**Kick-off: XYZ piezo nanopositioning stage**

Microscopy and optical inspection labs need to move a sample, fibre or small mirror by fractions of a micrometre in three directions. We will make a low three-axis piezo stage for them, 300 a year. It is a premium product: performance comes before cost.

**Performance**
- At least 25 µm of travel in X, Y and Z, with 500 g centred on top.
- The platform turns by no more than 20 µrad over the travel.
- First resonance at least 400 Hz, unloaded.
- A position signal from every axis, so that the controller can correct creep.

**Fits**
- Metric optical table: M6 threads on a 25 mm grid, bolts reached from above.
- Our sample holders: M2.5 screws, entering up to 3.5 mm, on a 3 x 3 grid at 7.07 mm and on a 25 mm square. Both patterns are centred and turned 45° to the sides.
- The existing controller, 1.5 m away: 0 to 120 V DC, 150 V at most in a fault. Its sensor inputs accept resistance bridges or capacitive probes.

**Size:** within 70 x 70 mm and 25 mm high, cables aside. Under 200 g without cables.

**Use**
- Clean room air, -20 to 80 °C. It must keep its travel over that range.
- No lubricant and no wear particles.
- It must survive a careless 80 N push or pull by hand on the platform.
- All metal that can be touched is earthed.
- A stage that comes back for repair must open without cutting or unsoldering its cables.

**Maker:** a precision instrument workshop. The volume pays for no dies or moulds, and one technician assembles, wires and sets each stage at a bench.

**Design reasoning**

## What 25 µm without friction demands

A multilayer stack grows about 1 µm per millimetre of length at 120 V. It is strong in compression and weak in tension, so it must stay pressed. I set 10 to 30 MPa, which is 90 to 270 N on a 3 x 3 mm stack.

The ban on grease and wear rules out slides, so the motion comes from bending metal. The cases that size it are:

- full travel on top of the preload bend;
- 5 N of payload, centred;
- 80 N by hand, in any direction;
- 60 K of warming from 20 °C, which loosens the stacks.

## Fitting three axes under 25 mm

| Choice | Taken | Alternative | Why it loses |
|---|---|---|---|
| Stroke | 10 mm stack and lever | Longer stack, direct | 25 µm needs 25 mm of ceramic before losses; upright, that is the whole height |
| X and Y | Nested in one 5 mm plate | Two stacked plates | A second plate makes 27.5 mm |
| Z drive | Stack lying flat, bell crank | Same stack upright | Stack, block, ball and screw take 18.4 mm; with a 4 mm flange and 3.5 mm platform, 25.9 mm |
| Flexure metal | 17-4PH | 7075 | See the heat section |
| Sensor | Strain gauge on a leaf | Capacitive probe | Reads the platform more directly, but needs a pair of set faces on each axis; a gauge is 0.1 mm thick |

The height adds up as flange 4, body floor 1, XY flexure 5, Z flexure 7.2 and platform with its boss 5.3: 22.5 mm.

The X drive moves a middle block. That carries the Y drive and an inner block, which carries the Z flexure and the platform.

## Levers and leaves in X and Y

The lever's pivot is 2.5 mm from the stack's axis and its link is 10.5 mm beyond that axis, so the ratio is 13/2.5 = 5.2. A 10 µm stack gives 52 µm before losses. A ratio of 3 would give 30 µm, leaving only 5 µm for every loss. A ratio of 8 would raise the leaves' stiffness felt at the stack from 5 to 12 N/µm, a quarter of the stack's own 47.

Each block hangs on four leaves, 0.3 thick, 8.2 long and 5 high, spread round the platform's centre to resist turning. Together they give 4 x 197,000 x 5 x 0.3³/8.2³ = 193 N/mm.

The preload bends them by 0.1 mm: 19 N at the block, or 100 N at the stack. Pivot, neck and link bring it to about 130 N, which is 14 MPa. The same springs return the block as the voltage falls.

At 0.13 mm, the end of travel, the leaf stress is 3 x 197,000 x 0.3 x 0.13/8.2² = 343 MPa.

## Lifting with a flat stack

The Z stack lies in the output block and pushes a bell crank 3 mm above its pivot. The link is 13.45 mm from the pivot, so the ratio is 4.5. Two leaves, 21 wide, 0.35 thick and about 15 long, guide the lift. The lower one rises 0.12 mm along its length to cancel the pitch from the link's pull.

## Keeping the ceramic straight, and pressed when warm

In front of each stack a thin neck keeps the lever's tilt out of the ceramic. Behind it sit an aluminium block, a 2 mm ball and an M2.5 x 0.2 screw. The ball keeps the screw's twist and tilt away.

Steel outgrows 10 mm of ceramic by about 0.11 µm/K. The 4 mm aluminium block gives back 4 x (23.6 - 10.8) = 51 nm/K. Over 60 K some 3.4 µm is lost out of 0.1 mm/5.2 = 19 µm of preload bend, or about 23 N. An aluminium frame would lose about 14 µm of the 19.

## Surviving a hand

In X and Y, a push toward a stack is borne by the stack: 80 x 5.2 = 416 N on top of the 130 N preload, or about 61 MPa. The stack's maker has to confirm that load before release. Away from it, lugs catch the leaf tabs once the leaves are bent 0.26 mm, where their stress is 686 MPa, or about 910 at the root radii, against a yield of 1,170. In Z, a shoulder screw limits lift to 0.3 mm from the unbent position. A set screw, placed on a feeler after preloading, takes a push after 0.08 mm.

## Table bolts, holders and cables

Bolts on a 25 mm square would lie under the mechanism, and 75 mm is too wide, so the flange uses a 50 mm square. An uncut corner of the 45 mm body would stand 3.5 mm from a bolt's centre, but an M6 cap head needs 5 mm. Body and platform therefore have scalloped corners.

The 13 holder threads are blind, so no screw reaches the mechanism.

Cables leave through a notch in the rear wall that is open at the top. Bracket, terminal board and clamp are screwed to the XY flexure, so the wired mechanism lifts out whole. Seats are masked from anodising, which gives an earth path to the rear earth screw.

## Making 300 a year without dies

| Piece | Material | Process | What it asks of the shape |
|---|---|---|---|
| Flange, platform | 6061-T6 | Mill, anodise black | Heads below the faces; blind threads |
| Body | 6061-T6 | Mill, anodise black | Round inside corners |
| XY flexure | 17-4PH | Mill, age, grind, wire-erode, passivate | Through slots of 0.4, start holes, rounded roots |
| Z flexure | 17-4PH | Mill, age, grind, wire-erode from the side, passivate | One section across the width |
| Preload blocks (3) | 7075-T6 | Turn, ball-mill | Spherical socket |
| Cable bracket, clamp | 6061-T6 | Mill, anodise black | Grooves shallower than the sleeves |
| Terminal board | FR4 | Etch, drill, rout | Wider pad spacing at the high-voltage pads |

Bought: stacks, gauges, balls, fine screws, dowels, cable sleeves, washers and standard screws.

## Wired and set before it goes in the box

1. Press the dowels and glue the gauges to the leaves.
2. Glue each stack and block. Add the ball and turn the screw until the leaves are bent 0.1 mm in X and Y, or 0.13 mm in Z. Thread locker holds it.
3. Fit bracket and board to the XY flexure, solder the X and Y leads and the cables in their sleeves, and fit the clamp.
4. Fit the Z flexure on its dowels, solder the Z leads, set both stops and try all axes.
5. Lower the mechanism into the body, draw it to the rear wall with the earth screw, and screw it through the flange.
6. Fit the platform and calibrate.

## Check against the brief

| Target | Verdict |
|---|---|
| 25 µm per axis, 500 g centred | To be tested; estimates are 32, 31 and 35 µm |
| Turning within 20 µrad | To be tested; estimate 12 at worst |
| Resonance 400 Hz | To be tested; estimate 470 |
| Position signal | Met: one bridge per axis |
| Table and holder patterns | Met: 6.6 mm holes on a 50 mm square; 13 M2.5 threads, 3.5 deep |
| Controller, 120 V, 150 V fault, 1.5 m away | Voltage met: stacks rated at 150 V. Cables are drawn as stubs; their 1.5 m and push-pull plugs aren't in the model yet, and are to be tested at the controller |
| 70 x 70 x 25 mm | Met: 60 x 60 x 22.5 |
| Under 200 g | Met: 150 g, of which about 26 cm³ of aluminium is 70 g and most of the rest is the steel flexures |
| Travel kept from -20 to 80 °C | To be tested |
| No lubricant or wear | Met: nothing slides in use |
| 80 N by hand | To be tested; a push on a rear corner is the worst case, estimated to reach yield at 100 N |
| Earthed metal | To be tested for resistance; the earth screw's lug and lead have yet to be drawn |
| Repair without cutting or unsoldering cables | Met: with platform, earth screw and frame screws off, the wired mechanism lifts out |
| Cost | Not costed |

These weak spots stay open:

- With the root radii counted, peak stress in X and Y is an estimated 455 MPa, or 0.39 of yield. I would normally stay under a third, so fatigue has to be worked out, and the leaves lengthened if it fails.
- 500 g lowers the platform by about 7.5 µm, and the Z gauge sees only about 70% of that, so Z must be calibrated under its payload.
- On an outer thread the same load tilts the platform by roughly 375 µrad, which no gauge corrects. The buyer must be asked whether loads will ever sit off centre; if so, the flexures must be stiffer against tilt.
- The zero drifts with temperature, so the stage is calibrated at the temperature of use.

design.py (build123d, millimetres) builds the pieces and their assembly, and ends with product, the parts list, where each made piece names the folder of its shop programs. Its other words: bodies: what moves as one, the first standing still; joins: how the copies of a body hold; joints: a tree, each at 0 in the pose drawn; order: each copy with the way it comes from, and how far; show: about six seconds of the product at work; stands: false if it is held, hung or bolted down; mounted: what a wall, door or bench holds; flexes: a piece that bends as the hinge; carries: the load of its use; yearly: how many are made in a year; spec: the ratings, loads, sizes and flows of such a product; harnesses: wires and cables with their ends, holds and runs, cut to length.

FILE: design.py
"""XYZ piezo nanopositioning stage: three lever-amplified flexure axes in series, 30 um each."""
from itertools import accumulate, pairwise
from math import cos, radians, sin, tan

from build123d import *


# By thread size: clearance hole, tap drill, key and head
CLEAR = {2: 2.2, 2.5: 2.7, 6: 6.6}
CORE = {2: 1.6, 2.5: 2.05}
KEY = {2: 1.5, 2.5: 2}
CAP_HEAD = {2: 3.8, 2.5: 4.5}
SUNK_HEAD, SUNK_KEY, SINK_D = 4.48, 1.3, 4.7  # ISO 10642 M2 and its countersink
SUNK_BY = (SINK_D - SUNK_HEAD) / 2
RUN_OUT = 0.7  # drilled beyond a blind thread
DOWEL_D, DOWEL_L, DOWEL_TIGHT, DOWEL_SLIP = 2, 5, 1.99, 2.02
EDGE = 0.15  # edge break
ON_FLOOR = (Align.CENTER, Align.CENTER, Align.MIN)

# Flange
FLANGE, FLANGE_T = 60, 4
TABLE_PITCH = 50  # clearance holes over every second of the table holes M6 at 25

# Body
BODY, BODY_H, NOTCH, NOTCH_R = 45, 14.5, 5.5, 3.5

# Pocket of the body; its floor is open under all that moves
WALL, POCKET_CORNER, POCKET_R = 1.5, 8, 3
FLOOR, WINDOW_R = 1, 1.7
WINDOW_SIDE = [(12.8, -19.6), (15.6, -16.8), (15.6, -10.7), (20.4, -10.7), (20.4, 11.8), (15, 17.2)]
WINDOW_PLAN = WINDOW_SIDE + [(-x, y) for x, y in reversed(WINDOW_SIDE)]
REAR_BAR_Y = 19.1
FRAME_SCREWS = [(side * x, y) for x, y in ((17.7, -12.7), (8.4, REAR_BAR_Y)) for side in (-1, 1)]  # clamp flange, floor and XY flexure together

# Platform
GAP, PLATFORM_T = 0.5, 3.5
LOAD_STEP, LOAD_SQUARE, LOAD_MOUTH = 5, 25, 2.9  # M2.5 threads, both patterns on the diagonals
LOAD_HOLES = [(LOAD_STEP * (i + j), LOAD_STEP * (i - j)) for i in (-1, 0, 1) for j in (-1, 0, 1)]
LOAD_HOLES += [(x * LOAD_SQUARE * cos(radians(45)), y * LOAD_SQUARE * cos(radians(45))) for x, y in ((1, 0), (0, 1), (-1, 0), (0, -1))]
OUTPUT_X, OUTPUT_Y, OUTPUT_PITCH = -11, -14, 6
OUTPUT_SCREWS = [(OUTPUT_X, OUTPUT_Y + side * OUTPUT_PITCH / 2) for side in (-1, 1)]
OUTPUT_BORE, OUTPUT_BORE_DEPTH = 4.8, 3

# Under the platform: a backing that stiffens it and closes every load thread, and a dowelled boss
LOAD_DEPTH, BACKING_T, BACKING_REACH, BACKING_TIP, BACKING_CORNER = 3.5, 1.5, 20.3, 0.7, 13
SCOOP_AT, SCOOP_R = (13, 8), 5.5  # room for the Z gauge's leads
BOSS_H, BOSS_W = 0.3, 8.5
OUTPUT_DOWELS = [(-6.8, y) for _, y in OUTPUT_SCREWS]

# The leaves are drawn straight; the fine screw bends them 0.1 in X and Y and 0.13 in Z, so that they press about 130 N on the stack and return the block
# Stack and preload set, the same on each axis; thread locker keeps the setting
TRAVEL = 0.03  # at 120 V: 10 um of stack, times a lever of about 5, less what springs and frame take
STACK, STACK_L = 3, 10
BLOCK_D, BLOCK_L, SOCKET_DEPTH, BALL_D = 3.2, 4, 0.4, 2  # warmed, the aluminium block makes up near half of what the steel outgrows the ceramic
BLOCK_ROOM = STACK_L + BLOCK_L + 0.5
SET_D, SET_PITCH, SET_L, CUP_D, CUP_ANGLE, ACCESS_D = 2.5, 0.2, 3, 1.2, 120, 3
CUP_DEPTH = CUP_D / 2 / tan(radians(CUP_ANGLE / 2))
BALL_AT = STACK_L + BLOCK_L - SOCKET_DEPTH + BALL_D / 2  # from the stack's front face
SET_AT = BALL_AT + BALL_D / 2 / sin(radians(CUP_ANGLE / 2)) - CUP_DEPTH + SET_L

# Each gauge has two grids near either root of its leaf, so that it reads the bend and not the leaf's stretch
GAUGE_L, Z_GAUGE_L, GAUGE_W, GAUGE_T, GAUGE_PITCH = 7.5, 14, 4, 0.1, 0.8
GAUGE_TABS = Pos(0, GAUGE_W / 2, 0.35)

# Lever of X and Y, about the point where the stack's axis meets it; the stack pushes along +x
PIVOT_ARM, LINK_ARM = 2.5, 10.5
WEB_T, WEB_L, LINK_T, LINK_L, PAD_T = 0.35, 1.5, 0.4, 3, 1
LEVER_W, TIP_W, HEEL, TIP = 3.5, 1.5, PIVOT_ARM + 0.6, LINK_ARM + 0.6
LEVER_PLAN = [(0, -HEEL), (LEVER_W / 2, -HEEL), (LEVER_W, -1), (LEVER_W, 2), (TIP_W, TIP), (0, TIP)]
BAY_L, BAY_W, THREAD_L = WEB_L + PAD_T + BLOCK_ROOM, 3.8, 4.8
X_LEVER, Y_LEVER = Vector(11, -16), Vector(-11.5, -4.8)
X_DRIVE, Y_DRIVE = Location(X_LEVER, 0), Location(Y_LEVER, -90)

# XY flexure: outer frame, middle block (X) and inner block (Y), each block on four leaves spread round the platform's centre
XY, XY_T = 41.5, 5
XY_REAR = BODY / 2 - WALL  # this edge bears on the wall
SLOT, ROOT_R, STOP_GAP = 0.4, 0.15, 0.26  # a lug one kerf behind each tab takes an overload
LEAF_T, LEAF_L, X_TAB, Y_TAB = 0.3, 8.2, 5, 4
MIDDLE_HALF, MIDDLE_Y, MIDDLE_FRONT, MIDDLE_REAR = 17.7, 0.2, X_LEVER.Y + BAY_W / 2, 16.8
X_LEAF_END, X_LEAF_ROOT = MIDDLE_Y - X_TAB / 2, MIDDLE_Y - X_TAB / 2 - LEAF_L  # of the front leaves
MIDDLE_NOTCH = [(X_LEVER.X - SLOT, X_LEVER.Y + TIP + SLOT), (13, X_LEVER.Y + TIP + SLOT), (16, X_LEAF_END), (MIDDLE_HALF, X_LEAF_END)]
MIDDLE_PLAN = [(-14, -13.3), (-5, -13.3), (-4, MIDDLE_FRONT), (X_LEVER.X - SLOT, MIDDLE_FRONT), *MIDDLE_NOTCH, (MIDDLE_HALF, 12), (13, MIDDLE_REAR),
               (-13.7, MIDDLE_REAR), (-MIDDLE_HALF, 12.6), (-MIDDLE_HALF, X_LEAF_ROOT + SLOT), (-15.3, X_LEAF_ROOT + SLOT)]
FRONT_TAB, REAR_TAB = Vector(-1.8, -9.4), Vector(1, 12)
INNER_LEFT, INNER_RIGHT = (REAR_TAB.X + side * (LEAF_L + Y_TAB / 2 - SLOT) for side in (-1, 1))
WAIST_LEFT, WAIST_RIGHT, Y_LEAF_END = Y_LEVER.X + TIP + SLOT, 4.8, FRONT_TAB.X - Y_TAB / 2
INNER_PLAN = [(Y_LEAF_END, FRONT_TAB.Y), (WAIST_RIGHT, FRONT_TAB.Y), (WAIST_RIGHT, -2), (INNER_RIGHT, 7), (INNER_RIGHT, REAR_TAB.Y), (INNER_LEFT, REAR_TAB.Y),
              (INNER_LEFT, Y_LEVER.Y + SLOT), (WAIST_LEFT, Y_LEVER.Y + SLOT), (WAIST_LEFT, -6.7), (Y_LEAF_END, -7.5)]
START_D = 1  # holes for the wire in the slots that open into no window
OVER_LEAF = SLOT + LEAF_T + 0.7
START_HOLES = [(side * (MIDDLE_HALF + OVER_LEAF), MIDDLE_Y + X_TAB) for side in (-1, 1)]
START_HOLES += [(tab.X + Y_TAB, tab.Y + side * OVER_LEAF) for tab, side in ((FRONT_TAB, -1), (REAR_TAB, 1))]
START_HOLES += [(12, MIDDLE_REAR + SLOT / 2), (WAIST_RIGHT + SLOT / 2, -3)]

# Z flexure: fixed block at the rear, two wide leaves, and the output block, which carries stack and bell crank; x and y as in the product
Z_W, Z_H, Z_FRONT, Z_END, Z_CORNER_R = 21, 7.2, -19.5, 12.9, 1
EAR_X, EAR_Y, EAR_R = -13.5, -8.8, 2.8
Z_BAY, Z_OUTPUT, Z_FIXED, Z_FOOT_END = -8.5, -7.5, 7.2, 11.8
RELIEF, TUNNEL_H, TUNNEL_END = 0.3, 2, -8.7  # the X and Y leads pass under the output block
Z_SLOT, Z_LEAF_T = 0.35, 0.35
Z_LEAF_RISE = 0.12  # of the lower leaf toward the fixed block; it cancels the pitch that the link's pull gives
Z_STACK_Y, Z_STACK_Z, Z_PIVOT_ARM = 1.8, Z_H - Z_LEAF_T - Z_SLOT - STACK / 2, 3
Z_BAY_FLOOR = Z_STACK_Z - STACK / 2 - Z_SLOT
Z_WEB_T, Z_LINK_FOOT, Z_LINK_L = 0.3, 2, 4  # pivot, neck and link are equally thin
WELL_W, WELL_R = 4.6, 1.7  # the preload block goes in from above
Z_SCREWS, Z_DOWELS = ([(side * x, 10.1) for side in (-1, 1)] for x in (7, 3))
Z_BORE, Z_BORE_DEPTH = 4.2, 2.6

# Overload stops of Z: a shoulder screw, tight in the middle block, passes clear through the output block and catches a pull;
# a set screw takes a push: once the stack is preloaded, it stands on a feeler on the middle block while its thread locker sets
LIFT_STOP, PUSH_STOP = ((x, -12.3) for x in (6.8, -3.7))
SHOULDER_D, SHOULDER_L, SHOULDER_HEAD = 3, 5, 5
LIFT_GAP, PUSH_GAP, PUSH_L = 0.3, 0.08, 6
LIFT_CLEAR, LIFT_BORE, LIFT_BORE_DEPTH = 3.8, 5.8, Z_H - SHOULDER_L + LIFT_GAP

# Cable entry: bracket, terminal board and clamp are screwed on the XY flexure and fill a notch in the rear wall,
# so that the mechanism is wired and set outside the body, and lifts out whole
BRACKET_L, BRACKET_FRONT, BRACKET_REAR, BRACKET_H, BRACKET_R = 30.6, -1.9, 3.2, 2, 0.5  # about the clamp screws
CLAMP_SCREW_PITCH, CLAMP_H, CLAMP_PLAY, LIP_T = 11.2, 3.6, 0.2, 1.1
CLAMP_SCREWS = [(side * CLAMP_SCREW_PITCH / 2, 0) for side in (-1, 1)]
CABLE_D, SLEEVE_D, SLEEVE_L, GROOVE_DEPTH = 2, 3, 7, 2.5  # the rubber sleeves grip the cables and ease their bend outside
BOARD_T, BOARD_W, BOARD_FRONT, BOARD_SHOULDER = 1, 35, -5.8, -3
PAD_PITCH, HV_PITCH, CABLE_ROW, LEAD_ROW = 1.2, 2.2, -4.8, -3.4

# The earth screw is threaded into the XY flexure; its lug goes between the two flat washers and lies along the wall.
# All seats are masked from anodising, so bare metal leads on to flange, body, Z flexure, platform, cable bracket and screens
WASHER_D, WASHER_T, EARTH_DEPTH = 6, 0.5, XY_REAR - MIDDLE_REAR - SLOT

# One screened cable for each stack and each bridge
CORES = {"drive": {"HV": "red", "0V": "black"}, "sensor": {"EXC": "orange", "SIGP": "green", "SIGN": "white", "RET": "blue"}}
CIRCUITS = list(zip("ZYYXXZ", 3 * list(CORES)))  # from left to right
CABLE_XS = sorted(side * x for x in (1.8, 9.4, 13) for side in (-1, 1))
TAILS, CABLE_OUT = [3.1, 2.8, 3, 2.8, 2.8, 2.9], 0.7
WIRE, AMPS = "AWG36 PTFE", {"drive": 0.03, "sensor": 0.01}

# Places in the product
XY_Z = FLANGE_T + FLOOR
XY_MID, Z_Z = XY_Z + XY_T / 2, XY_Z + XY_T
PLATFORM_Z = FLANGE_T + BODY_H + GAP
BOARD_Z = Z_Z + BRACKET_H
CLAMP_Z = BOARD_Z + BOARD_T
LIP_H = FLANGE_T + BODY_H - CLAMP_Z
SLEEVE_Y, CABLE_Z = REAR_BAR_Y + BRACKET_FRONT + 1.1, CLAMP_Z + GROOVE_DEPTH / 2
XY_THREADS = [*FRAME_SCREWS, *[(x, REAR_BAR_Y) for x, _ in CLAMP_SCREWS], *Z_SCREWS, LIFT_STOP]


def notched_square():
    """Outline of body and platform."""
    with BuildSketch() as plan:
        Rectangle(BODY, BODY)
        with GridLocations(BODY, BODY, 2, 2):
            RectangleRounded(2 * NOTCH, 2 * NOTCH, NOTCH_R, mode=Mode.SUBTRACT)
    return plan.sketch


def octagon(size, corner, radius, rear=None):
    with BuildSketch() as plan:
        Polygon(*corners(-size / 2, -size / 2, size / 2, rear or size / 2), align=None)
        chamfer(plan.vertices(), corner)
        fillet(plan.vertices(), radius)
    return plan.sketch


def corners(x0, y0, x1, y1):
    return [(x0, y0), (x1, y0), (x1, y1), (x0, y1)]


def filleted(points, radius):
    with BuildSketch() as plan:
        Polygon(*points, align=None)
        fillet(plan.vertices(), radius)
    return plan.sketch


def moat(plan):
    """The slot that frees a block."""
    with BuildSketch() as slot:
        Polygon(*plan, align=None)
        offset(amount=SLOT, kind=Kind.INTERSECTION)
        Polygon(*plan, align=None, mode=Mode.SUBTRACT)
    return slot.sketch


def roots(slot):
    """The corners of a slot that are inside corners of the metal, and have room for a radius."""
    edges = slot.outer_wire().order_edges()
    turns = [(a @ 1, (a % 1).get_signed_angle(b % 0), min(a.length, b.length)) for a, b in zip(edges, edges[1:] + edges[:1])]
    way = sum(turn for _, turn, _ in turns)
    return [slot.vertices().sort_by_distance(at)[0] for at, turn, room in turns if turn * way > 1 and room > ROOT_R]


def rounded(slots):
    return [slot.fillet_2d(ROOT_R, roots(slot)) for slot in slots.faces()]


def xy_slots():
    """The slots and windows that the wire takes out of the XY flexure."""
    tabs = [(Location((side * MIDDLE_HALF, MIDDLE_Y), -90 * side), X_TAB) for side in (-1, 1)]
    tabs += [(Location(FRONT_TAB, 180), Y_TAB), (Location(REAR_TAB), Y_TAB)]
    outward, behind = (Align.CENTER, Align.MIN), (Align.MAX, Align.CENTER)
    with BuildSketch() as slots:
        add([moat(MIDDLE_PLAN), moat(INNER_PLAN)])
        # windows for the two gauges, and beside the Y stack
        Polygon((X_LEVER.X, X_LEAF_ROOT), (MIDDLE_HALF + SLOT, X_LEAF_ROOT), *reversed(MIDDLE_NOTCH), align=None)
        Polygon(*corners(Y_LEAF_END - LEAF_L, FRONT_TAB.Y, Y_LEAF_END, Y_LEVER.Y), align=None)
        Polygon(*corners(Y_LEVER.X, Y_LEVER.Y, INNER_LEFT, Y_LEVER.Y + BAY_L), align=None)
        for place, tab in tabs:  # two slots leave two leaves, which meet at the block's tab
            with Locations(place):
                with Locations((0, 0), (0, SLOT + LEAF_T)):
                    Rectangle(2 * LEAF_L + tab, SLOT, align=outward)
                with Locations((0, 0), (0, SLOT + LEAF_T + STOP_GAP)):  # tab and stop lug
                    Rectangle(tab, SLOT, align=outward, mode=Mode.SUBTRACT)
        lever_slot = moat(LEVER_PLAN)
        with Locations(X_DRIVE, Y_DRIVE):
            add(lever_slot)
            Rectangle(BAY_L, BAY_W, align=behind)
            Rectangle(WEB_L, HEEL + SLOT, align=Align.MAX)
            Polygon(*LEVER_PLAN, align=None, mode=Mode.SUBTRACT)
            with Locations((0, LINK_ARM)):  # link
                Rectangle(LINK_L, LINK_T + 2 * SLOT, align=behind)
                Rectangle(LINK_L, LINK_T, align=behind, mode=Mode.SUBTRACT)
            with Locations((0, -PIVOT_ARM), (0, 0)):  # pivot and decoupling neck
                Rectangle(WEB_L, WEB_T, align=behind, mode=Mode.SUBTRACT)
            with Locations((-WEB_L, 0)):  # pad for the stack
                Rectangle(PAD_T, STACK, align=behind, mode=Mode.SUBTRACT)
    return slots.sketch


def z_slots():
    """What the wire takes out between the leaves of the Z flexure, in y and z."""
    low, high, pivot = RELIEF + Z_LEAF_T + Z_LEAF_RISE, Z_H - Z_LEAF_T, Z_STACK_Z - Z_PIVOT_ARM
    neck_y, link_y = Z_STACK_Y + PAD_T, Z_FIXED - Z_SLOT - Z_WEB_T
    with BuildSketch() as slots:
        Polygon((Z_OUTPUT, low - Z_LEAF_RISE), (Z_FIXED, low), (Z_FIXED, low + Z_SLOT), (Z_OUTPUT, low + Z_SLOT), align=None)  # over the lower leaf
        for box in ((Z_BAY, high - Z_SLOT, link_y, high),  # under the upper leaf
                    (link_y - Z_SLOT, Z_LINK_FOOT, link_y, high),  # each side of the link
                    (Z_FIXED - Z_SLOT, low, Z_FIXED, Z_LINK_FOOT + Z_LINK_L),
                    (Z_BAY, Z_BAY_FLOOR, neck_y + WEB_L, high),  # bay for the stack
                    (Z_OUTPUT, low, Z_OUTPUT + WEB_L, pivot - Z_WEB_T / 2),  # each side of the pivot
                    (Z_OUTPUT, pivot + Z_WEB_T / 2, Z_OUTPUT + WEB_L, high)):
            Polygon(*corners(*box), align=None)
        with Locations((neck_y, Z_STACK_Z)):  # pad for the stack, and decoupling neck
            Rectangle(PAD_T, STACK, align=(Align.MAX, Align.CENTER), mode=Mode.SUBTRACT)
            Rectangle(WEB_L, Z_WEB_T, align=(Align.MIN, Align.CENTER), mode=Mode.SUBTRACT)
    return slots.sketch


def z_reliefs():
    """What the wire takes off the underside of the Z flexure: only the foot touches the inner block."""
    with BuildSketch() as reliefs:
        Polygon((-XY / 2, -1), (Z_FIXED, -1), (Z_FIXED, RELIEF + Z_LEAF_RISE), (Z_OUTPUT, RELIEF), (TUNNEL_END, RELIEF), (TUNNEL_END, TUNNEL_H),
                (-XY / 2, TUNNEL_H), align=None)
        Polygon(*corners(Z_FOOT_END, -1, Z_END + 1, RELIEF), align=None)
    return reliefs.sketch


def make_flange():
    with BuildPart() as flange:
        with BuildSketch():
            Rectangle(FLANGE, FLANGE)
            with GridLocations(TABLE_PITCH, TABLE_PITCH, 2, 2):
                Circle(CLEAR[6] / 2, mode=Mode.SUBTRACT)
        extrude(amount=FLANGE_T)
        chamfer(flange.faces().filter_by(Axis.Z).edges(), EDGE)
        with Locations(*[Location((x, y, 0), (180, 0, 0)) for x, y in FRAME_SCREWS]):
            CounterSinkHole(CLEAR[2] / 2, SINK_D / 2, counter_sink_angle=90)
    return flange.part


def body_pocket():
    return octagon(BODY - 2 * WALL, POCKET_CORNER, POCKET_R)


def make_body():
    with BuildPart() as body:
        extrude(notched_square(), BODY_H)
        with BuildSketch(Plane.XY.offset(FLOOR)):
            add(body_pocket())
        extrude(amount=BODY_H, mode=Mode.SUBTRACT)
        extrude(filleted(WINDOW_PLAN, WINDOW_R), FLOOR, mode=Mode.SUBTRACT)
        with Locations(*FRAME_SCREWS):
            Hole(CLEAR[2] / 2)
        with Locations((0, BODY / 2, Z_Z - CLAMP_PLAY - FLANGE_T)):  # the cable entry slides into this notch from above
            Box(BRACKET_L + 2 * CLAMP_PLAY, 2 * NOTCH, BODY_H, align=ON_FLOOR, mode=Mode.SUBTRACT)
        with Locations(Location((0, BODY / 2, XY_MID - FLANGE_T), (-90, 0, 0))):
            Hole(CLEAR[2.5] / 2, WALL)
    return body.part


def platform_backing():
    reach, tip, corner = BACKING_REACH, BACKING_TIP, BACKING_CORNER
    with BuildSketch() as plan:
        Polygon((-reach, -corner), (-corner, -reach), (tip, -reach), (reach, -tip), (reach, tip), (tip, reach), (-tip, reach), (-reach, tip), align=None)
        with Locations(SCOOP_AT):
            Circle(SCOOP_R, mode=Mode.SUBTRACT)
    return plan.sketch


def platform_boss():
    return filleted(corners(EAR_X, Z_FRONT, EAR_X + BOSS_W, EAR_Y), Z_CORNER_R)


def make_platform():
    with BuildPart() as platform:
        extrude(notched_square(), PLATFORM_T)
        chamfer(platform.faces().sort_by(Axis.Z)[-1].edges(), EDGE)
        extrude(platform_backing(), -BACKING_T)
        extrude(platform_boss(), -BACKING_T - BOSS_H)
        with Locations((0, 0, PLATFORM_T)):
            with Locations(*LOAD_HOLES):
                CounterSinkHole(2.5 / 2, LOAD_MOUTH / 2, LOAD_DEPTH, counter_sink_angle=90)
                Hole(CORE[2.5] / 2, LOAD_DEPTH + RUN_OUT)
            with Locations(*OUTPUT_SCREWS):
                CounterBoreHole(CLEAR[2.5] / 2, OUTPUT_BORE / 2, OUTPUT_BORE_DEPTH)
        with Locations(*[Location((x, y, -BACKING_T - BOSS_H), (180, 0, 0)) for x, y in OUTPUT_DOWELS]):
            Hole(DOWEL_SLIP / 2, DOWEL_L / 2 + RUN_OUT)
    return platform.part


def xy_outline():
    return octagon(XY, POCKET_CORNER, POCKET_R, XY_REAR)


def make_xy_flexure():
    slots = rounded(xy_slots())
    with BuildPart() as flexure:
        with BuildSketch():
            add(xy_outline())
            add(slots, mode=Mode.SUBTRACT)
            with Locations(*START_HOLES):
                Circle(START_D / 2, mode=Mode.SUBTRACT)
            with Locations(*Z_DOWELS):
                Circle(DOWEL_TIGHT / 2, mode=Mode.SUBTRACT)
        extrude(amount=XY_T)
        with Locations(*XY_THREADS):
            Hole(2 / 2)
        with Locations(Location((0, XY_REAR, XY_T / 2), (-90, 0, 0))):  # earth thread
            Hole(2.5 / 2, EARTH_DEPTH)
            Hole(CORE[2.5] / 2, EARTH_DEPTH + RUN_OUT)
        for drive in (X_DRIVE, Y_DRIVE):  # preload thread, and the way in for its key
            bay_end = Plane(drive * Location((-BAY_L, 0, XY_T / 2), (0, -90, 0)))
            with BuildSketch(bay_end):
                Circle(SET_D / 2)
            extrude(amount=THREAD_L, mode=Mode.SUBTRACT)
            with BuildSketch(bay_end.offset(THREAD_L)):
                Circle(ACCESS_D / 2)
            extrude(amount=XY / 2, mode=Mode.SUBTRACT)
    return flexure.part


def z_outline():
    """Plan of the Z flexure: its output block has an ear that reaches under the platform screws."""
    with BuildSketch() as plan:
        Polygon((EAR_X, Z_FRONT), (Z_W / 2, Z_FRONT), (Z_W / 2, Z_END), (-Z_W / 2, Z_END), (-Z_W / 2, EAR_Y), (EAR_X, EAR_Y), align=None)
        for x, y, radius in ((EAR_X, Z_FRONT, Z_CORNER_R), (-Z_W / 2, EAR_Y, EAR_R)):
            fillet(plan.vertices().sort_by_distance((x, y, 0))[0], radius)
    return plan.sketch


def z_well():
    return filleted(corners(-WELL_W / 2, Z_STACK_Y - BLOCK_ROOM, WELL_W / 2, Z_OUTPUT), WELL_R)


def make_z_flexure():
    slots = rounded(z_slots()) + rounded(z_reliefs())
    with BuildPart() as flexure:
        extrude(z_outline(), Z_H)
        with BuildSketch(Plane.YZ):
            add(slots)
        extrude(amount=XY / 2, both=True, mode=Mode.SUBTRACT)
        with BuildSketch(Plane.XY.offset(Z_BAY_FLOOR)):
            add(z_well())
        extrude(amount=Z_H, mode=Mode.SUBTRACT)
        for places, d in ((OUTPUT_SCREWS, 2.5), ([PUSH_STOP], 2), (Z_DOWELS, DOWEL_SLIP), (OUTPUT_DOWELS, DOWEL_TIGHT)):
            with Locations(*places):
                Hole(d / 2)
        with Locations((0, 0, Z_H)):
            with Locations(*Z_SCREWS):
                CounterBoreHole(CLEAR[2] / 2, Z_BORE / 2, Z_BORE_DEPTH)
            with Locations(LIFT_STOP):
                CounterBoreHole(LIFT_CLEAR / 2, LIFT_BORE / 2, LIFT_BORE_DEPTH)
        with Locations(Location((0, Z_FRONT, Z_STACK_Z), (90, 0, 0))):
            Hole(SET_D / 2, Z_BAY - Z_FRONT)
    return flexure.part


def make_preload_block():
    with BuildPart() as block:
        Cylinder(BLOCK_D / 2, BLOCK_L, align=ON_FLOOR)
        with Locations((0, 0, BALL_AT - STACK_L)):
            Sphere(BALL_D / 2, mode=Mode.SUBTRACT)
    return block.part


def bracket_outline():
    """Plan of bracket and clamp."""
    return filleted(corners(-BRACKET_L / 2, BRACKET_FRONT, BRACKET_L / 2, BRACKET_REAR), BRACKET_R)


def make_cable_bracket():
    with BuildPart() as bracket:
        extrude(bracket_outline(), BRACKET_H)
        with Locations(*CLAMP_SCREWS):
            Hole(CLEAR[2] / 2)
    return bracket.part


def make_cable_clamp():
    with BuildPart() as clamp:
        extrude(bracket_outline(), LIP_H)
        with BuildSketch(Plane.YZ):  # a lip stays, which closes the notch in the wall
            Polygon(*corners(BRACKET_FRONT, CLAMP_H, BRACKET_REAR - LIP_T, LIP_H), align=None)
        extrude(amount=BRACKET_L, both=True, mode=Mode.SUBTRACT)
        with BuildSketch(Plane.XZ):  # grooves shallower than the sleeves, which they press onto the board
            with Locations(*[(x, 0) for x in CABLE_XS]):
                SlotOverall(2 * GROOVE_DEPTH, SLEEVE_D, rotation=90)
        extrude(amount=BRACKET_L, both=True, mode=Mode.SUBTRACT)
        with Locations(*CLAMP_SCREWS):
            Hole(CLEAR[2] / 2)
    return clamp.part


def board_plan():
    wide, narrow = BOARD_W / 2, BRACKET_L / 2
    side = [(wide, BOARD_FRONT), (wide, BOARD_SHOULDER), (narrow, BOARD_SHOULDER + wide - narrow), (narrow, BRACKET_REAR)]
    return side + [(-x, y) for x, y in reversed(side)]


def make_terminal_board():
    with BuildPart() as board:
        with BuildSketch():
            Polygon(*board_plan(), align=None)
        extrude(amount=BOARD_T)
        with Locations(*CLAMP_SCREWS):
            Hole(CLEAR[2] / 2)
    return board.part


def make_piezo_stack():
    with BuildPart() as stack:
        Box(STACK, STACK, STACK_L, align=ON_FLOOR)
    return stack.part


def make_strain_gauge(length):
    with BuildPart() as gauge:
        Box(length, GAUGE_W, GAUGE_T, align=ON_FLOOR)
    return gauge.part


def make_ball():
    with BuildPart() as ball:
        Sphere(BALL_D / 2)
    return ball.part


def make_dowel():
    with BuildPart() as dowel:
        Cylinder(DOWEL_D / 2, DOWEL_L, align=ON_FLOOR)
        chamfer(dowel.edges().filter_by(GeomType.CIRCLE), DOWEL_D / 10)
    return dowel.part


def tube(d, bore, length):
    with BuildPart() as ring:
        Cylinder(d / 2, length, align=ON_FLOOR)
        Hole(bore / 2)
    return ring.part


def make_washer():
    return tube(WASHER_D, CLEAR[2.5], WASHER_T)


def make_cable_sleeve():
    return tube(SLEEVE_D, CABLE_D, SLEEVE_L)


def socket_screw(profile, key, socket_depth):
    with BuildPart() as screw:
        with BuildSketch(Plane.XZ):
            Polygon(*profile, align=None)
        revolve(axis=Axis.Z)
        with BuildSketch(Plane.XY.offset(profile[-1][1])):
            RegularPolygon(key / 2, 6, major_radius=False)
        extrude(amount=-socket_depth, mode=Mode.SUBTRACT)
    return screw.part


def make_cap_screw(d, length):
    head = CAP_HEAD[d] / 2
    return socket_screw([(0, -length), (d / 2, -length), (d / 2, 0), (head, 0), (head, d), (0, d)], KEY[d], 0.55 * d)


def make_sunk_screw(length, d=2):
    return socket_screw([(0, -length), (d / 2, -length), (d / 2, (d - SUNK_HEAD) / 2), (SUNK_HEAD / 2, 0), (0, 0)], SUNK_KEY, 0.8)


def make_preload_screw():
    r, cup = SET_D / 2, CUP_D / 2
    return socket_screw([(0, CUP_DEPTH - SET_L), (cup, -SET_L), (r, r - cup - SET_L), (r, 0), (0, 0)], SUNK_KEY, 1.5)


def make_lift_stop_screw(d=2, length=4):
    r, head, top = SHOULDER_D / 2, SHOULDER_HEAD / 2, SHOULDER_L + d
    return socket_screw([(0, -length), (d / 2, -length), (d / 2, 0), (r, 0), (r, SHOULDER_L), (head, SHOULDER_L), (head, top), (0, top)], 2, 1.2)


def make_push_stop_screw(d=2):
    return socket_screw([(0, -PUSH_L), (0.38 * d, -PUSH_L), (d / 2, 0.12 * d - PUSH_L), (d / 2, 0), (0, 0)], 0.9, 1.5)


# Front face of each stack, with z running back along it: X, Y, Z
STACKS = [drive * Location((-WEB_L - PAD_T, 0, XY_MID), (0, -90, 0)) for drive in (X_DRIVE, Y_DRIVE)]
STACKS += [Location((0, Z_STACK_Y, Z_Z + Z_STACK_Z), (90, 0, 0))]
GAUGES = [Plane((MIDDLE_HALF + SLOT, X_LEAF_END - LEAF_L / 2, XY_MID), (0, -1, 0), (-1, 0, 0)).location,
          Plane((Y_LEAF_END - LEAF_L / 2, FRONT_TAB.Y - SLOT, XY_MID), (-1, 0, 0), (0, 1, 0)).location]
Z_GAUGE = Location(((Z_W - GAUGE_W) / 2, -1, Z_Z + Z_H), -90)
EARTH = Location((0, BODY / 2, XY_MID), (-90, 0, 0))

UP, DOWN, REAR, FRONT, RIGHT, LEFT = [0, 0, 1], [0, 0, -1], [0, 1, 0], [0, -1, 0], [1, 0, 0], [-1, 0, 0]
AXES = {"x": RIGHT, "y": FRONT, "z": UP}
UNDER_LEFT, UNDER_FRONT, UNDER_RIGHT = ([x, -0.5, -0.2] for x in (-0.8, 0, 0.8))

# Fine leads of each circuit: way out of the board, run beside the Z flexure, place on the stack or gauge, way out of it, row
LEADS = [(UNDER_FRONT, [32, [-16, 8, 13], [-13, -3, 15]], "Piezo stack-3", STACKS[2] * Pos(-STACK / 2, 0, 5), LEFT, REAR),
         (UNDER_LEFT, [32, [-15, 8, 11], [-15.5, -6, 11]], "Strain gauge-2", GAUGES[1] * GAUGE_TABS, [-0.7, 0, 0.7], RIGHT),
         (UNDER_LEFT, [22, [-10.5, 14.4, 11], [-13, 10, 11.5]], "Piezo stack-2", STACKS[1] * Pos(STACK / 2, -0.5, 3), [0, 0.6, 0.8], REAR),
         (UNDER_RIGHT, [36, [11, 14.4, 11], [18, 9, 11.5]], "Strain gauge-1", GAUGES[0] * GAUGE_TABS, UP, FRONT),
         (UNDER_RIGHT, [40, [13, 13, 11], [15, 0, 11], [13, -14, 11]], "Piezo stack-1", STACKS[0] * Pos(STACK / 2, 0, 3), [0.9, 0, 0.45], REAR),
         (UNDER_FRONT, [18, [17, 9, 13], [15, 5, 17]], "Z strain gauge-1", Z_GAUGE * GAUGE_TABS * Pos(X=-5.7), RIGHT, REAR)]


def pad_xs(k):
    """Where the board's pads of circuit k lie: one a core, then one for the screen."""
    pads = [(n, net) for n, (_, kind) in enumerate(CIRCUITS) for net in (*CORES[kind], "SCREEN")]
    xs = [0, *accumulate(HV_PITCH if "HV" in a + b else PAD_PITCH for a, b in pairwise(pads))]
    return [x - xs[-1] / 2 for x, (n, _) in zip(xs, pads) if n == k]


def leads(k):
    """Slack wires from the board to a stack or gauge."""
    (axis, kind), (off_board, run, unit, place, out, row) = CIRCUITS[k], LEADS[k]
    by, pitch = ("lead", STACK - 1) if kind == "drive" else ("solder", GAUGE_PITCH)
    return {"name": f"{axis} {kind} leads", "after": "@Z unit" if axis == "Z" else "Terminal board-1",
            "ends": {"pads": {"board": "Terminal board-1", "ref": f"J{len(CIRCUITS) + k + 1}", "by": "solder", "out": off_board},
                     "unit": {"on": unit, "by": by, "at": place.position, "out": out, "row": row, "pitch": pitch}},
            "runs": [["pads", *run, "unit"]],
            "wires": [[f"{axis}_{net}", f"pads.{pin}", f"unit.{pin}", f"{WIRE} {colour}", AMPS[kind]]
                      for pin, (net, colour) in enumerate(CORES[kind].items(), 1)]}


def cable(k):
    """From the board through its sleeve, toward the controller."""
    (axis, kind), x, sleeve = CIRCUITS[k], CABLE_XS[k], f"Cable sleeve-{k + 1}"
    cores = [(f"{axis}_{net}", colour) for net, colour in CORES[kind].items()] + [("SCREEN", "grey")]
    return {"name": f"{axis} {kind} cable", "after": sleeve,
            "ends": {"pads": {"board": "Terminal board-1", "ref": f"J{k + 1}", "by": "solder", "out": [(x - sum(pad_xs(k)) / len(cores)) / 3, 0.85, 0.45]},
                     "jacket": {"by": "strip", "at": [x, SLEEVE_Y, CABLE_Z], "along": REAR},
                     "controller": {"by": "open", "at": [x, SLEEVE_Y + SLEEVE_L + CABLE_OUT, CABLE_Z], "out": FRONT}},
            "holds": {"clamp": {"by": sleeve, "at": [x, SLEEVE_Y + SLEEVE_L / 2, CABLE_Z], "along": REAR, "after": "Cable clamp-1"}},
            "runs": [["pads", TAILS[k], "jacket"],
                     {"via": ["jacket", SLEEVE_L / 2, "clamp", SLEEVE_L / 2 + CABLE_OUT, "controller"], "dressed": True}],
            "wires": [[net, f"pads.{pin}", f"jacket.{pin}", f"{WIRE} {colour}", AMPS[kind]] for pin, (net, colour) in enumerate(cores, 1)],
            "cables": [{"kind": f"{len(cores) - 1}x0.014 screened cable with drain wire", "d": CABLE_D, "from": "jacket", "to": "controller",
                        "cores": [[net, str(pin), str(pin), colour, AMPS[kind]] for pin, (net, colour) in enumerate(cores, 1)]}]}


def copies(name, count):
    return [f"{name}-{k + 1}" for k in range(count)]


def put(names, way):
    return {"put": [names] if isinstance(names, str) else names, "from": way, "travel": 20}


def fit_drive(k, way_in, behind):
    """Stack and block are glued in the bay on shims that are drawn out after; the ball goes through the thread, and the screw sets the preload."""
    return [put(f"Piezo stack-{k}", way_in), put(f"Preload block-{k}", UP), put(f"Ball-{k}", behind), put(f"Preload screw-{k}", behind)]


if __name__ == "__main__":
    stack, block, ball, preload_screw = make_piezo_stack(), make_preload_block(), make_ball(), make_preload_screw()
    dowel, washer, sleeve = make_dowel(), make_washer(), make_cable_sleeve()
    assembly = Compound(children=[
        Location((0, 0, 0)) * make_flange(),  # Flange-1
        Location((0, 0, FLANGE_T)) * make_body(),  # Body-1
        Location((0, 0, XY_Z)) * make_xy_flexure(),  # XY flexure-1
        Location((0, 0, Z_Z)) * make_z_flexure(),  # Z flexure-1
        Location((0, 0, PLATFORM_Z)) * make_platform(),  # Platform-1
        *[place * stack for place in STACKS],  # Piezo stack
        *[place * Pos(Z=STACK_L) * block for place in STACKS],  # Preload block
        *[place * Pos(Z=BALL_AT) * ball for place in STACKS],  # Ball
        *[place * Pos(Z=SET_AT) * preload_screw for place in STACKS],  # Preload screw
        *[place * make_strain_gauge(GAUGE_L) for place in GAUGES],  # Strain gauge
        Z_GAUGE * make_strain_gauge(Z_GAUGE_L),  # Z strain gauge-1
        *[Location((x, y, SUNK_BY), (180, 0, 0)) * make_sunk_screw(8) for x, y in FRAME_SCREWS],  # Frame screw
        *[Location((x, y, Z_Z - DOWEL_L / 2)) * dowel for x, y in Z_DOWELS],  # Z flexure dowel
        *[Location((x, y, Z_Z + Z_H - Z_BORE_DEPTH)) * make_cap_screw(2, 8) for x, y in Z_SCREWS],  # Z flexure screw
        Location((*LIFT_STOP, Z_Z)) * make_lift_stop_screw(),  # Lift stop screw-1
        Location((*PUSH_STOP, Z_Z + PUSH_GAP + PUSH_L)) * make_push_stop_screw(),  # Push stop screw-1
        *[Location((x, y, Z_Z + Z_H - DOWEL_L / 2)) * dowel for x, y in OUTPUT_DOWELS],  # Platform dowel
        *[Location((x, y, PLATFORM_Z + PLATFORM_T - OUTPUT_BORE_DEPTH)) * make_cap_screw(2.5, 6) for x, y in OUTPUT_SCREWS],  # Platform screw
        Location((0, REAR_BAR_Y, Z_Z)) * make_cable_bracket(),  # Cable bracket-1
        Location((0, REAR_BAR_Y, BOARD_Z)) * make_terminal_board(),  # Terminal board-1
        *[Location((x, SLEEVE_Y, CABLE_Z), (-90, 0, 0)) * sleeve for x in CABLE_XS],  # Cable sleeve
        Location((0, REAR_BAR_Y, CLAMP_Z)) * make_cable_clamp(),  # Cable clamp-1
        *[Location((x, REAR_BAR_Y, CLAMP_Z + CLAMP_H)) * make_cap_screw(2, 10) for x, _ in CLAMP_SCREWS],  # Clamp screw
        *[EARTH * Pos(Z=k * WASHER_T) * washer for k in (0, 1)],  # Earth washer
        EARTH * Pos(Z=2 * WASHER_T) * washer,  # Lock washer-1
        EARTH * Pos(Z=3 * WASHER_T) * make_cap_screw(2.5, 6),  # Earth screw-1
    ])

BLACK = {"material": "aluminium 6061-T6", "finish": "black anodised aluminium"}
SPRINGY = {"material": "stainless steel 17-4PH", "finish": "stainless steel"}
FOIL = {"material": "polyimide", "finish": "#c87820 plastic", "grams": 0.01}
LOCKED = {"XY flexure-1": {"Frame screw": 4, "Z flexure screw": 2, "Lift stop screw": 1, "Clamp screw": 2, "Strain gauge": 2},
          "Z flexure-1": {"Platform screw": 2, "Push stop screw": 1, "Z strain gauge": 1}}
product = {
    "name": "XYZ piezo nanopositioning stage",
    "yearly": 300,
    "pieces": {
        "Flange": {"folder": "flange", **BLACK},
        "Body": {"folder": "body", **BLACK},
        "Platform": {"folder": "top_platform", **BLACK},
        "XY flexure": {"folder": "xy_flexure", **SPRINGY},
        "Z flexure": {"folder": "z_flexure", **SPRINGY},
        "Preload block": {"folder": "preload_block", "material": "aluminium 7075-T6", "finish": "aluminium"},
        "Cable bracket": {"folder": "cable_bracket", **BLACK},
        "Cable clamp": {"folder": "cable_clamp", **BLACK},
        "Terminal board": {"folder": "terminal_board", "material": "FR4", "finish": "green plastic"},
        "Piezo stack": {"bought": "multilayer piezo stack actuator 3 x 3 x 10, 150 V, 12.5 um, 47 N/um, 0.35 uF, 0.1 W, with leads",
                        "material": "ceramic PZT", "finish": "green paint", "grams": 0.7},
        "Strain gauge": {"bought": "foil strain gauge, double-bending full bridge 350 ohm, 7.5 x 4, 2.5 V 0.02 W", **FOIL},
        "Z strain gauge": {"bought": "foil strain gauge, double-bending full bridge 350 ohm, 14 x 4, 2.5 V 0.02 W", **FOIL},
        "Ball": {"bought": "BALL 2"},
        "Preload screw": {"bought": "fine adjusting screw M2.5 x 0.2 x 3, hardened, with ball seat", "material": "stainless steel 420", "finish": "stainless steel",
                          "grams": 0.12, "threads": [{"male": True, "d": SET_D, "pitch": SET_PITCH, "from": [0, 0, 0], "to": [0, 0, -SET_L]}]},
        "Frame screw": {"bought": "ISO10642 M2x8", "finish": "stainless steel"},
        "Z flexure dowel": {"bought": "ISO2338 2x5", "finish": "stainless steel"},
        "Z flexure screw": {"bought": "ISO4762 M2x8", "finish": "stainless steel"},
        "Lift stop screw": {"bought": "socket shoulder screw 3 x 5, M2", "material": "stainless steel 303", "finish": "stainless steel", "grams": 0.65,
                            "threads": [{"male": True, "d": 2, "pitch": 0.4, "from": [0, 0, 0], "to": [0, 0, -4]}]},
        "Push stop screw": {"bought": "ISO4026 M2x6", "finish": "stainless steel"},
        "Platform dowel": {"bought": "ISO2338 2x5", "finish": "stainless steel"},
        "Platform screw": {"bought": "ISO4762 M2.5x6", "finish": "#c8322a paint"},
        "Cable sleeve": {"bought": "silicone cable sleeve 2 x 3 x 7", "material": "silicone", "finish": "black rubber", "grams": 0.05},
        "Clamp screw": {"bought": "ISO4762 M2x10", "finish": "stainless steel"},
        "Lock washer": {"bought": "DIN137 M2.5", "finish": "stainless steel"},  # waved when free; drawn as the screw flattens it
        "Earth washer": {"bought": "ISO7089 M2.5", "finish": "stainless steel"},
        "Earth screw": {"bought": "ISO4762 M2.5x6", "finish": "stainless steel"}},
    # Each flexure is one piece that spans several bodies; it is listed with the first of them, and so are its screws, dowels and gauges
    "bodies": {"frame": ["Flange-1", "Body-1", "XY flexure-1"],
               "middle block": ["Piezo stack-2", "Preload block-2", "Ball-2"],
               "inner block": ["Z flexure-1", "Z strain gauge-1", "Preload screw-3", "Push stop screw-1",
                               *copies("Platform dowel", 2), *copies("Platform screw", 2)],
               "platform": ["Platform-1", "Piezo stack-3", "Preload block-3", "Ball-3"]},
    # Glue is epoxy on stacks and gauges, and thread locker on screws; both seats of the Z flexure are dry
    "joins": [[f"{name}-{k}", to, "glue"] for k, flexure in ((1, "XY flexure-1"), (2, "XY flexure-1"), (3, "Z flexure-1"))
              for name, to in (("Piezo stack", flexure), ("Preload block", f"Piezo stack-{k}"), ("Preload screw", flexure))]
    + [[copy, to, "glue"] for to, kinds in LOCKED.items() for kind in kinds.items() for copy in copies(*kind)]
    + [[copy, to, "press"] for name, to in (("Z flexure dowel", "XY flexure-1"), ("Platform dowel", "Z flexure-1")) for copy in copies(name, 2)],
    # 0 is the preloaded place at 0 V. The controller's 120 V ends each travel; the overload stops lie beyond it
    "joints": [{"name": name, "type": "slide", "on": on, "moves": moves, "at": [0, 0, z], "axis": AXES[name], "range": [0, TRAVEL], "flexes": flexure}
               for name, on, moves, z, flexure in (("x", "frame", "middle block", XY_MID, "XY flexure-1"),
                                                   ("y", "middle block", "inner block", XY_MID, "XY flexure-1"),
                                                   ("z", "inner block", "platform", Z_Z + Z_H / 2, "Z flexure-1"))],
    "order": [{"group": "Z unit", "steps": [{"put": ["Z flexure-1"]}, put(copies("Platform dowel", 2), UP), put("Z strain gauge-1", UP), *fit_drive(3, LEFT, FRONT)]},
              {"group": "mechanism", "steps": [
                  {"put": ["XY flexure-1"]}, put(copies("Z flexure dowel", 2), UP), put(copies("Strain gauge", 2), UP),
                  *fit_drive(1, UP, LEFT), *fit_drive(2, UP, REAR),
                  put("Cable bracket-1", UP), put("Terminal board-1", UP), put(copies("Cable sleeve", len(CIRCUITS)), UP),
                  put("Cable clamp-1", UP), put(copies("Clamp screw", 2), UP),
                  put("@Z unit", UP), put(copies("Z flexure screw", 2), UP), put("Lift stop screw-1", UP), put("Push stop screw-1", UP)]},
              {"put": ["Flange-1"]}, put("Body-1", UP), put("@mechanism", UP),
              *[put(name, REAR) for name in ("Earth washer-1", "Earth washer-2", "Lock washer-1", "Earth screw-1")],
              put(copies("Frame screw", 4), DOWN), put("Platform-1", UP), put(copies("Platform screw", 2), UP)],
    # Cables and sleeves are drawn unsqueezed; each cable ends as an open stub, and goes on 1.5 m to a push-pull plug at the controller
    # The gauges get their leads before they are glued in; only the ends on the board are soldered at the steps named
    "harnesses": [harness(k) for harness in (leads, cable) for k in range(len(CIRCUITS))],
    "show": [{"move": {name: to}, "seconds": 1} for to in (TRAVEL, 0) for name in AXES],
    "carries": [{"on": ["Platform-1"], "newtons": 5}],
    "stands": False, "mounted": ["Flange-1"],
    # The volts are DC from the current-limited controller, not mains
    "spec": {"size": [FLANGE, FLANGE, PLATFORM_Z + PLATFORM_T], "grams": 150, "volts": 120, "watts": 0.4, "range_c": [-20, 80],
             # the M6 threads are the table's; the flange has four clearance holes on their grid
             "mates": [["Flange-1", "table holes M6", [0, 0, 0], DOWN], ["Flange-1", "holes 50"], ["Platform-1", "M2.5"]]},
}
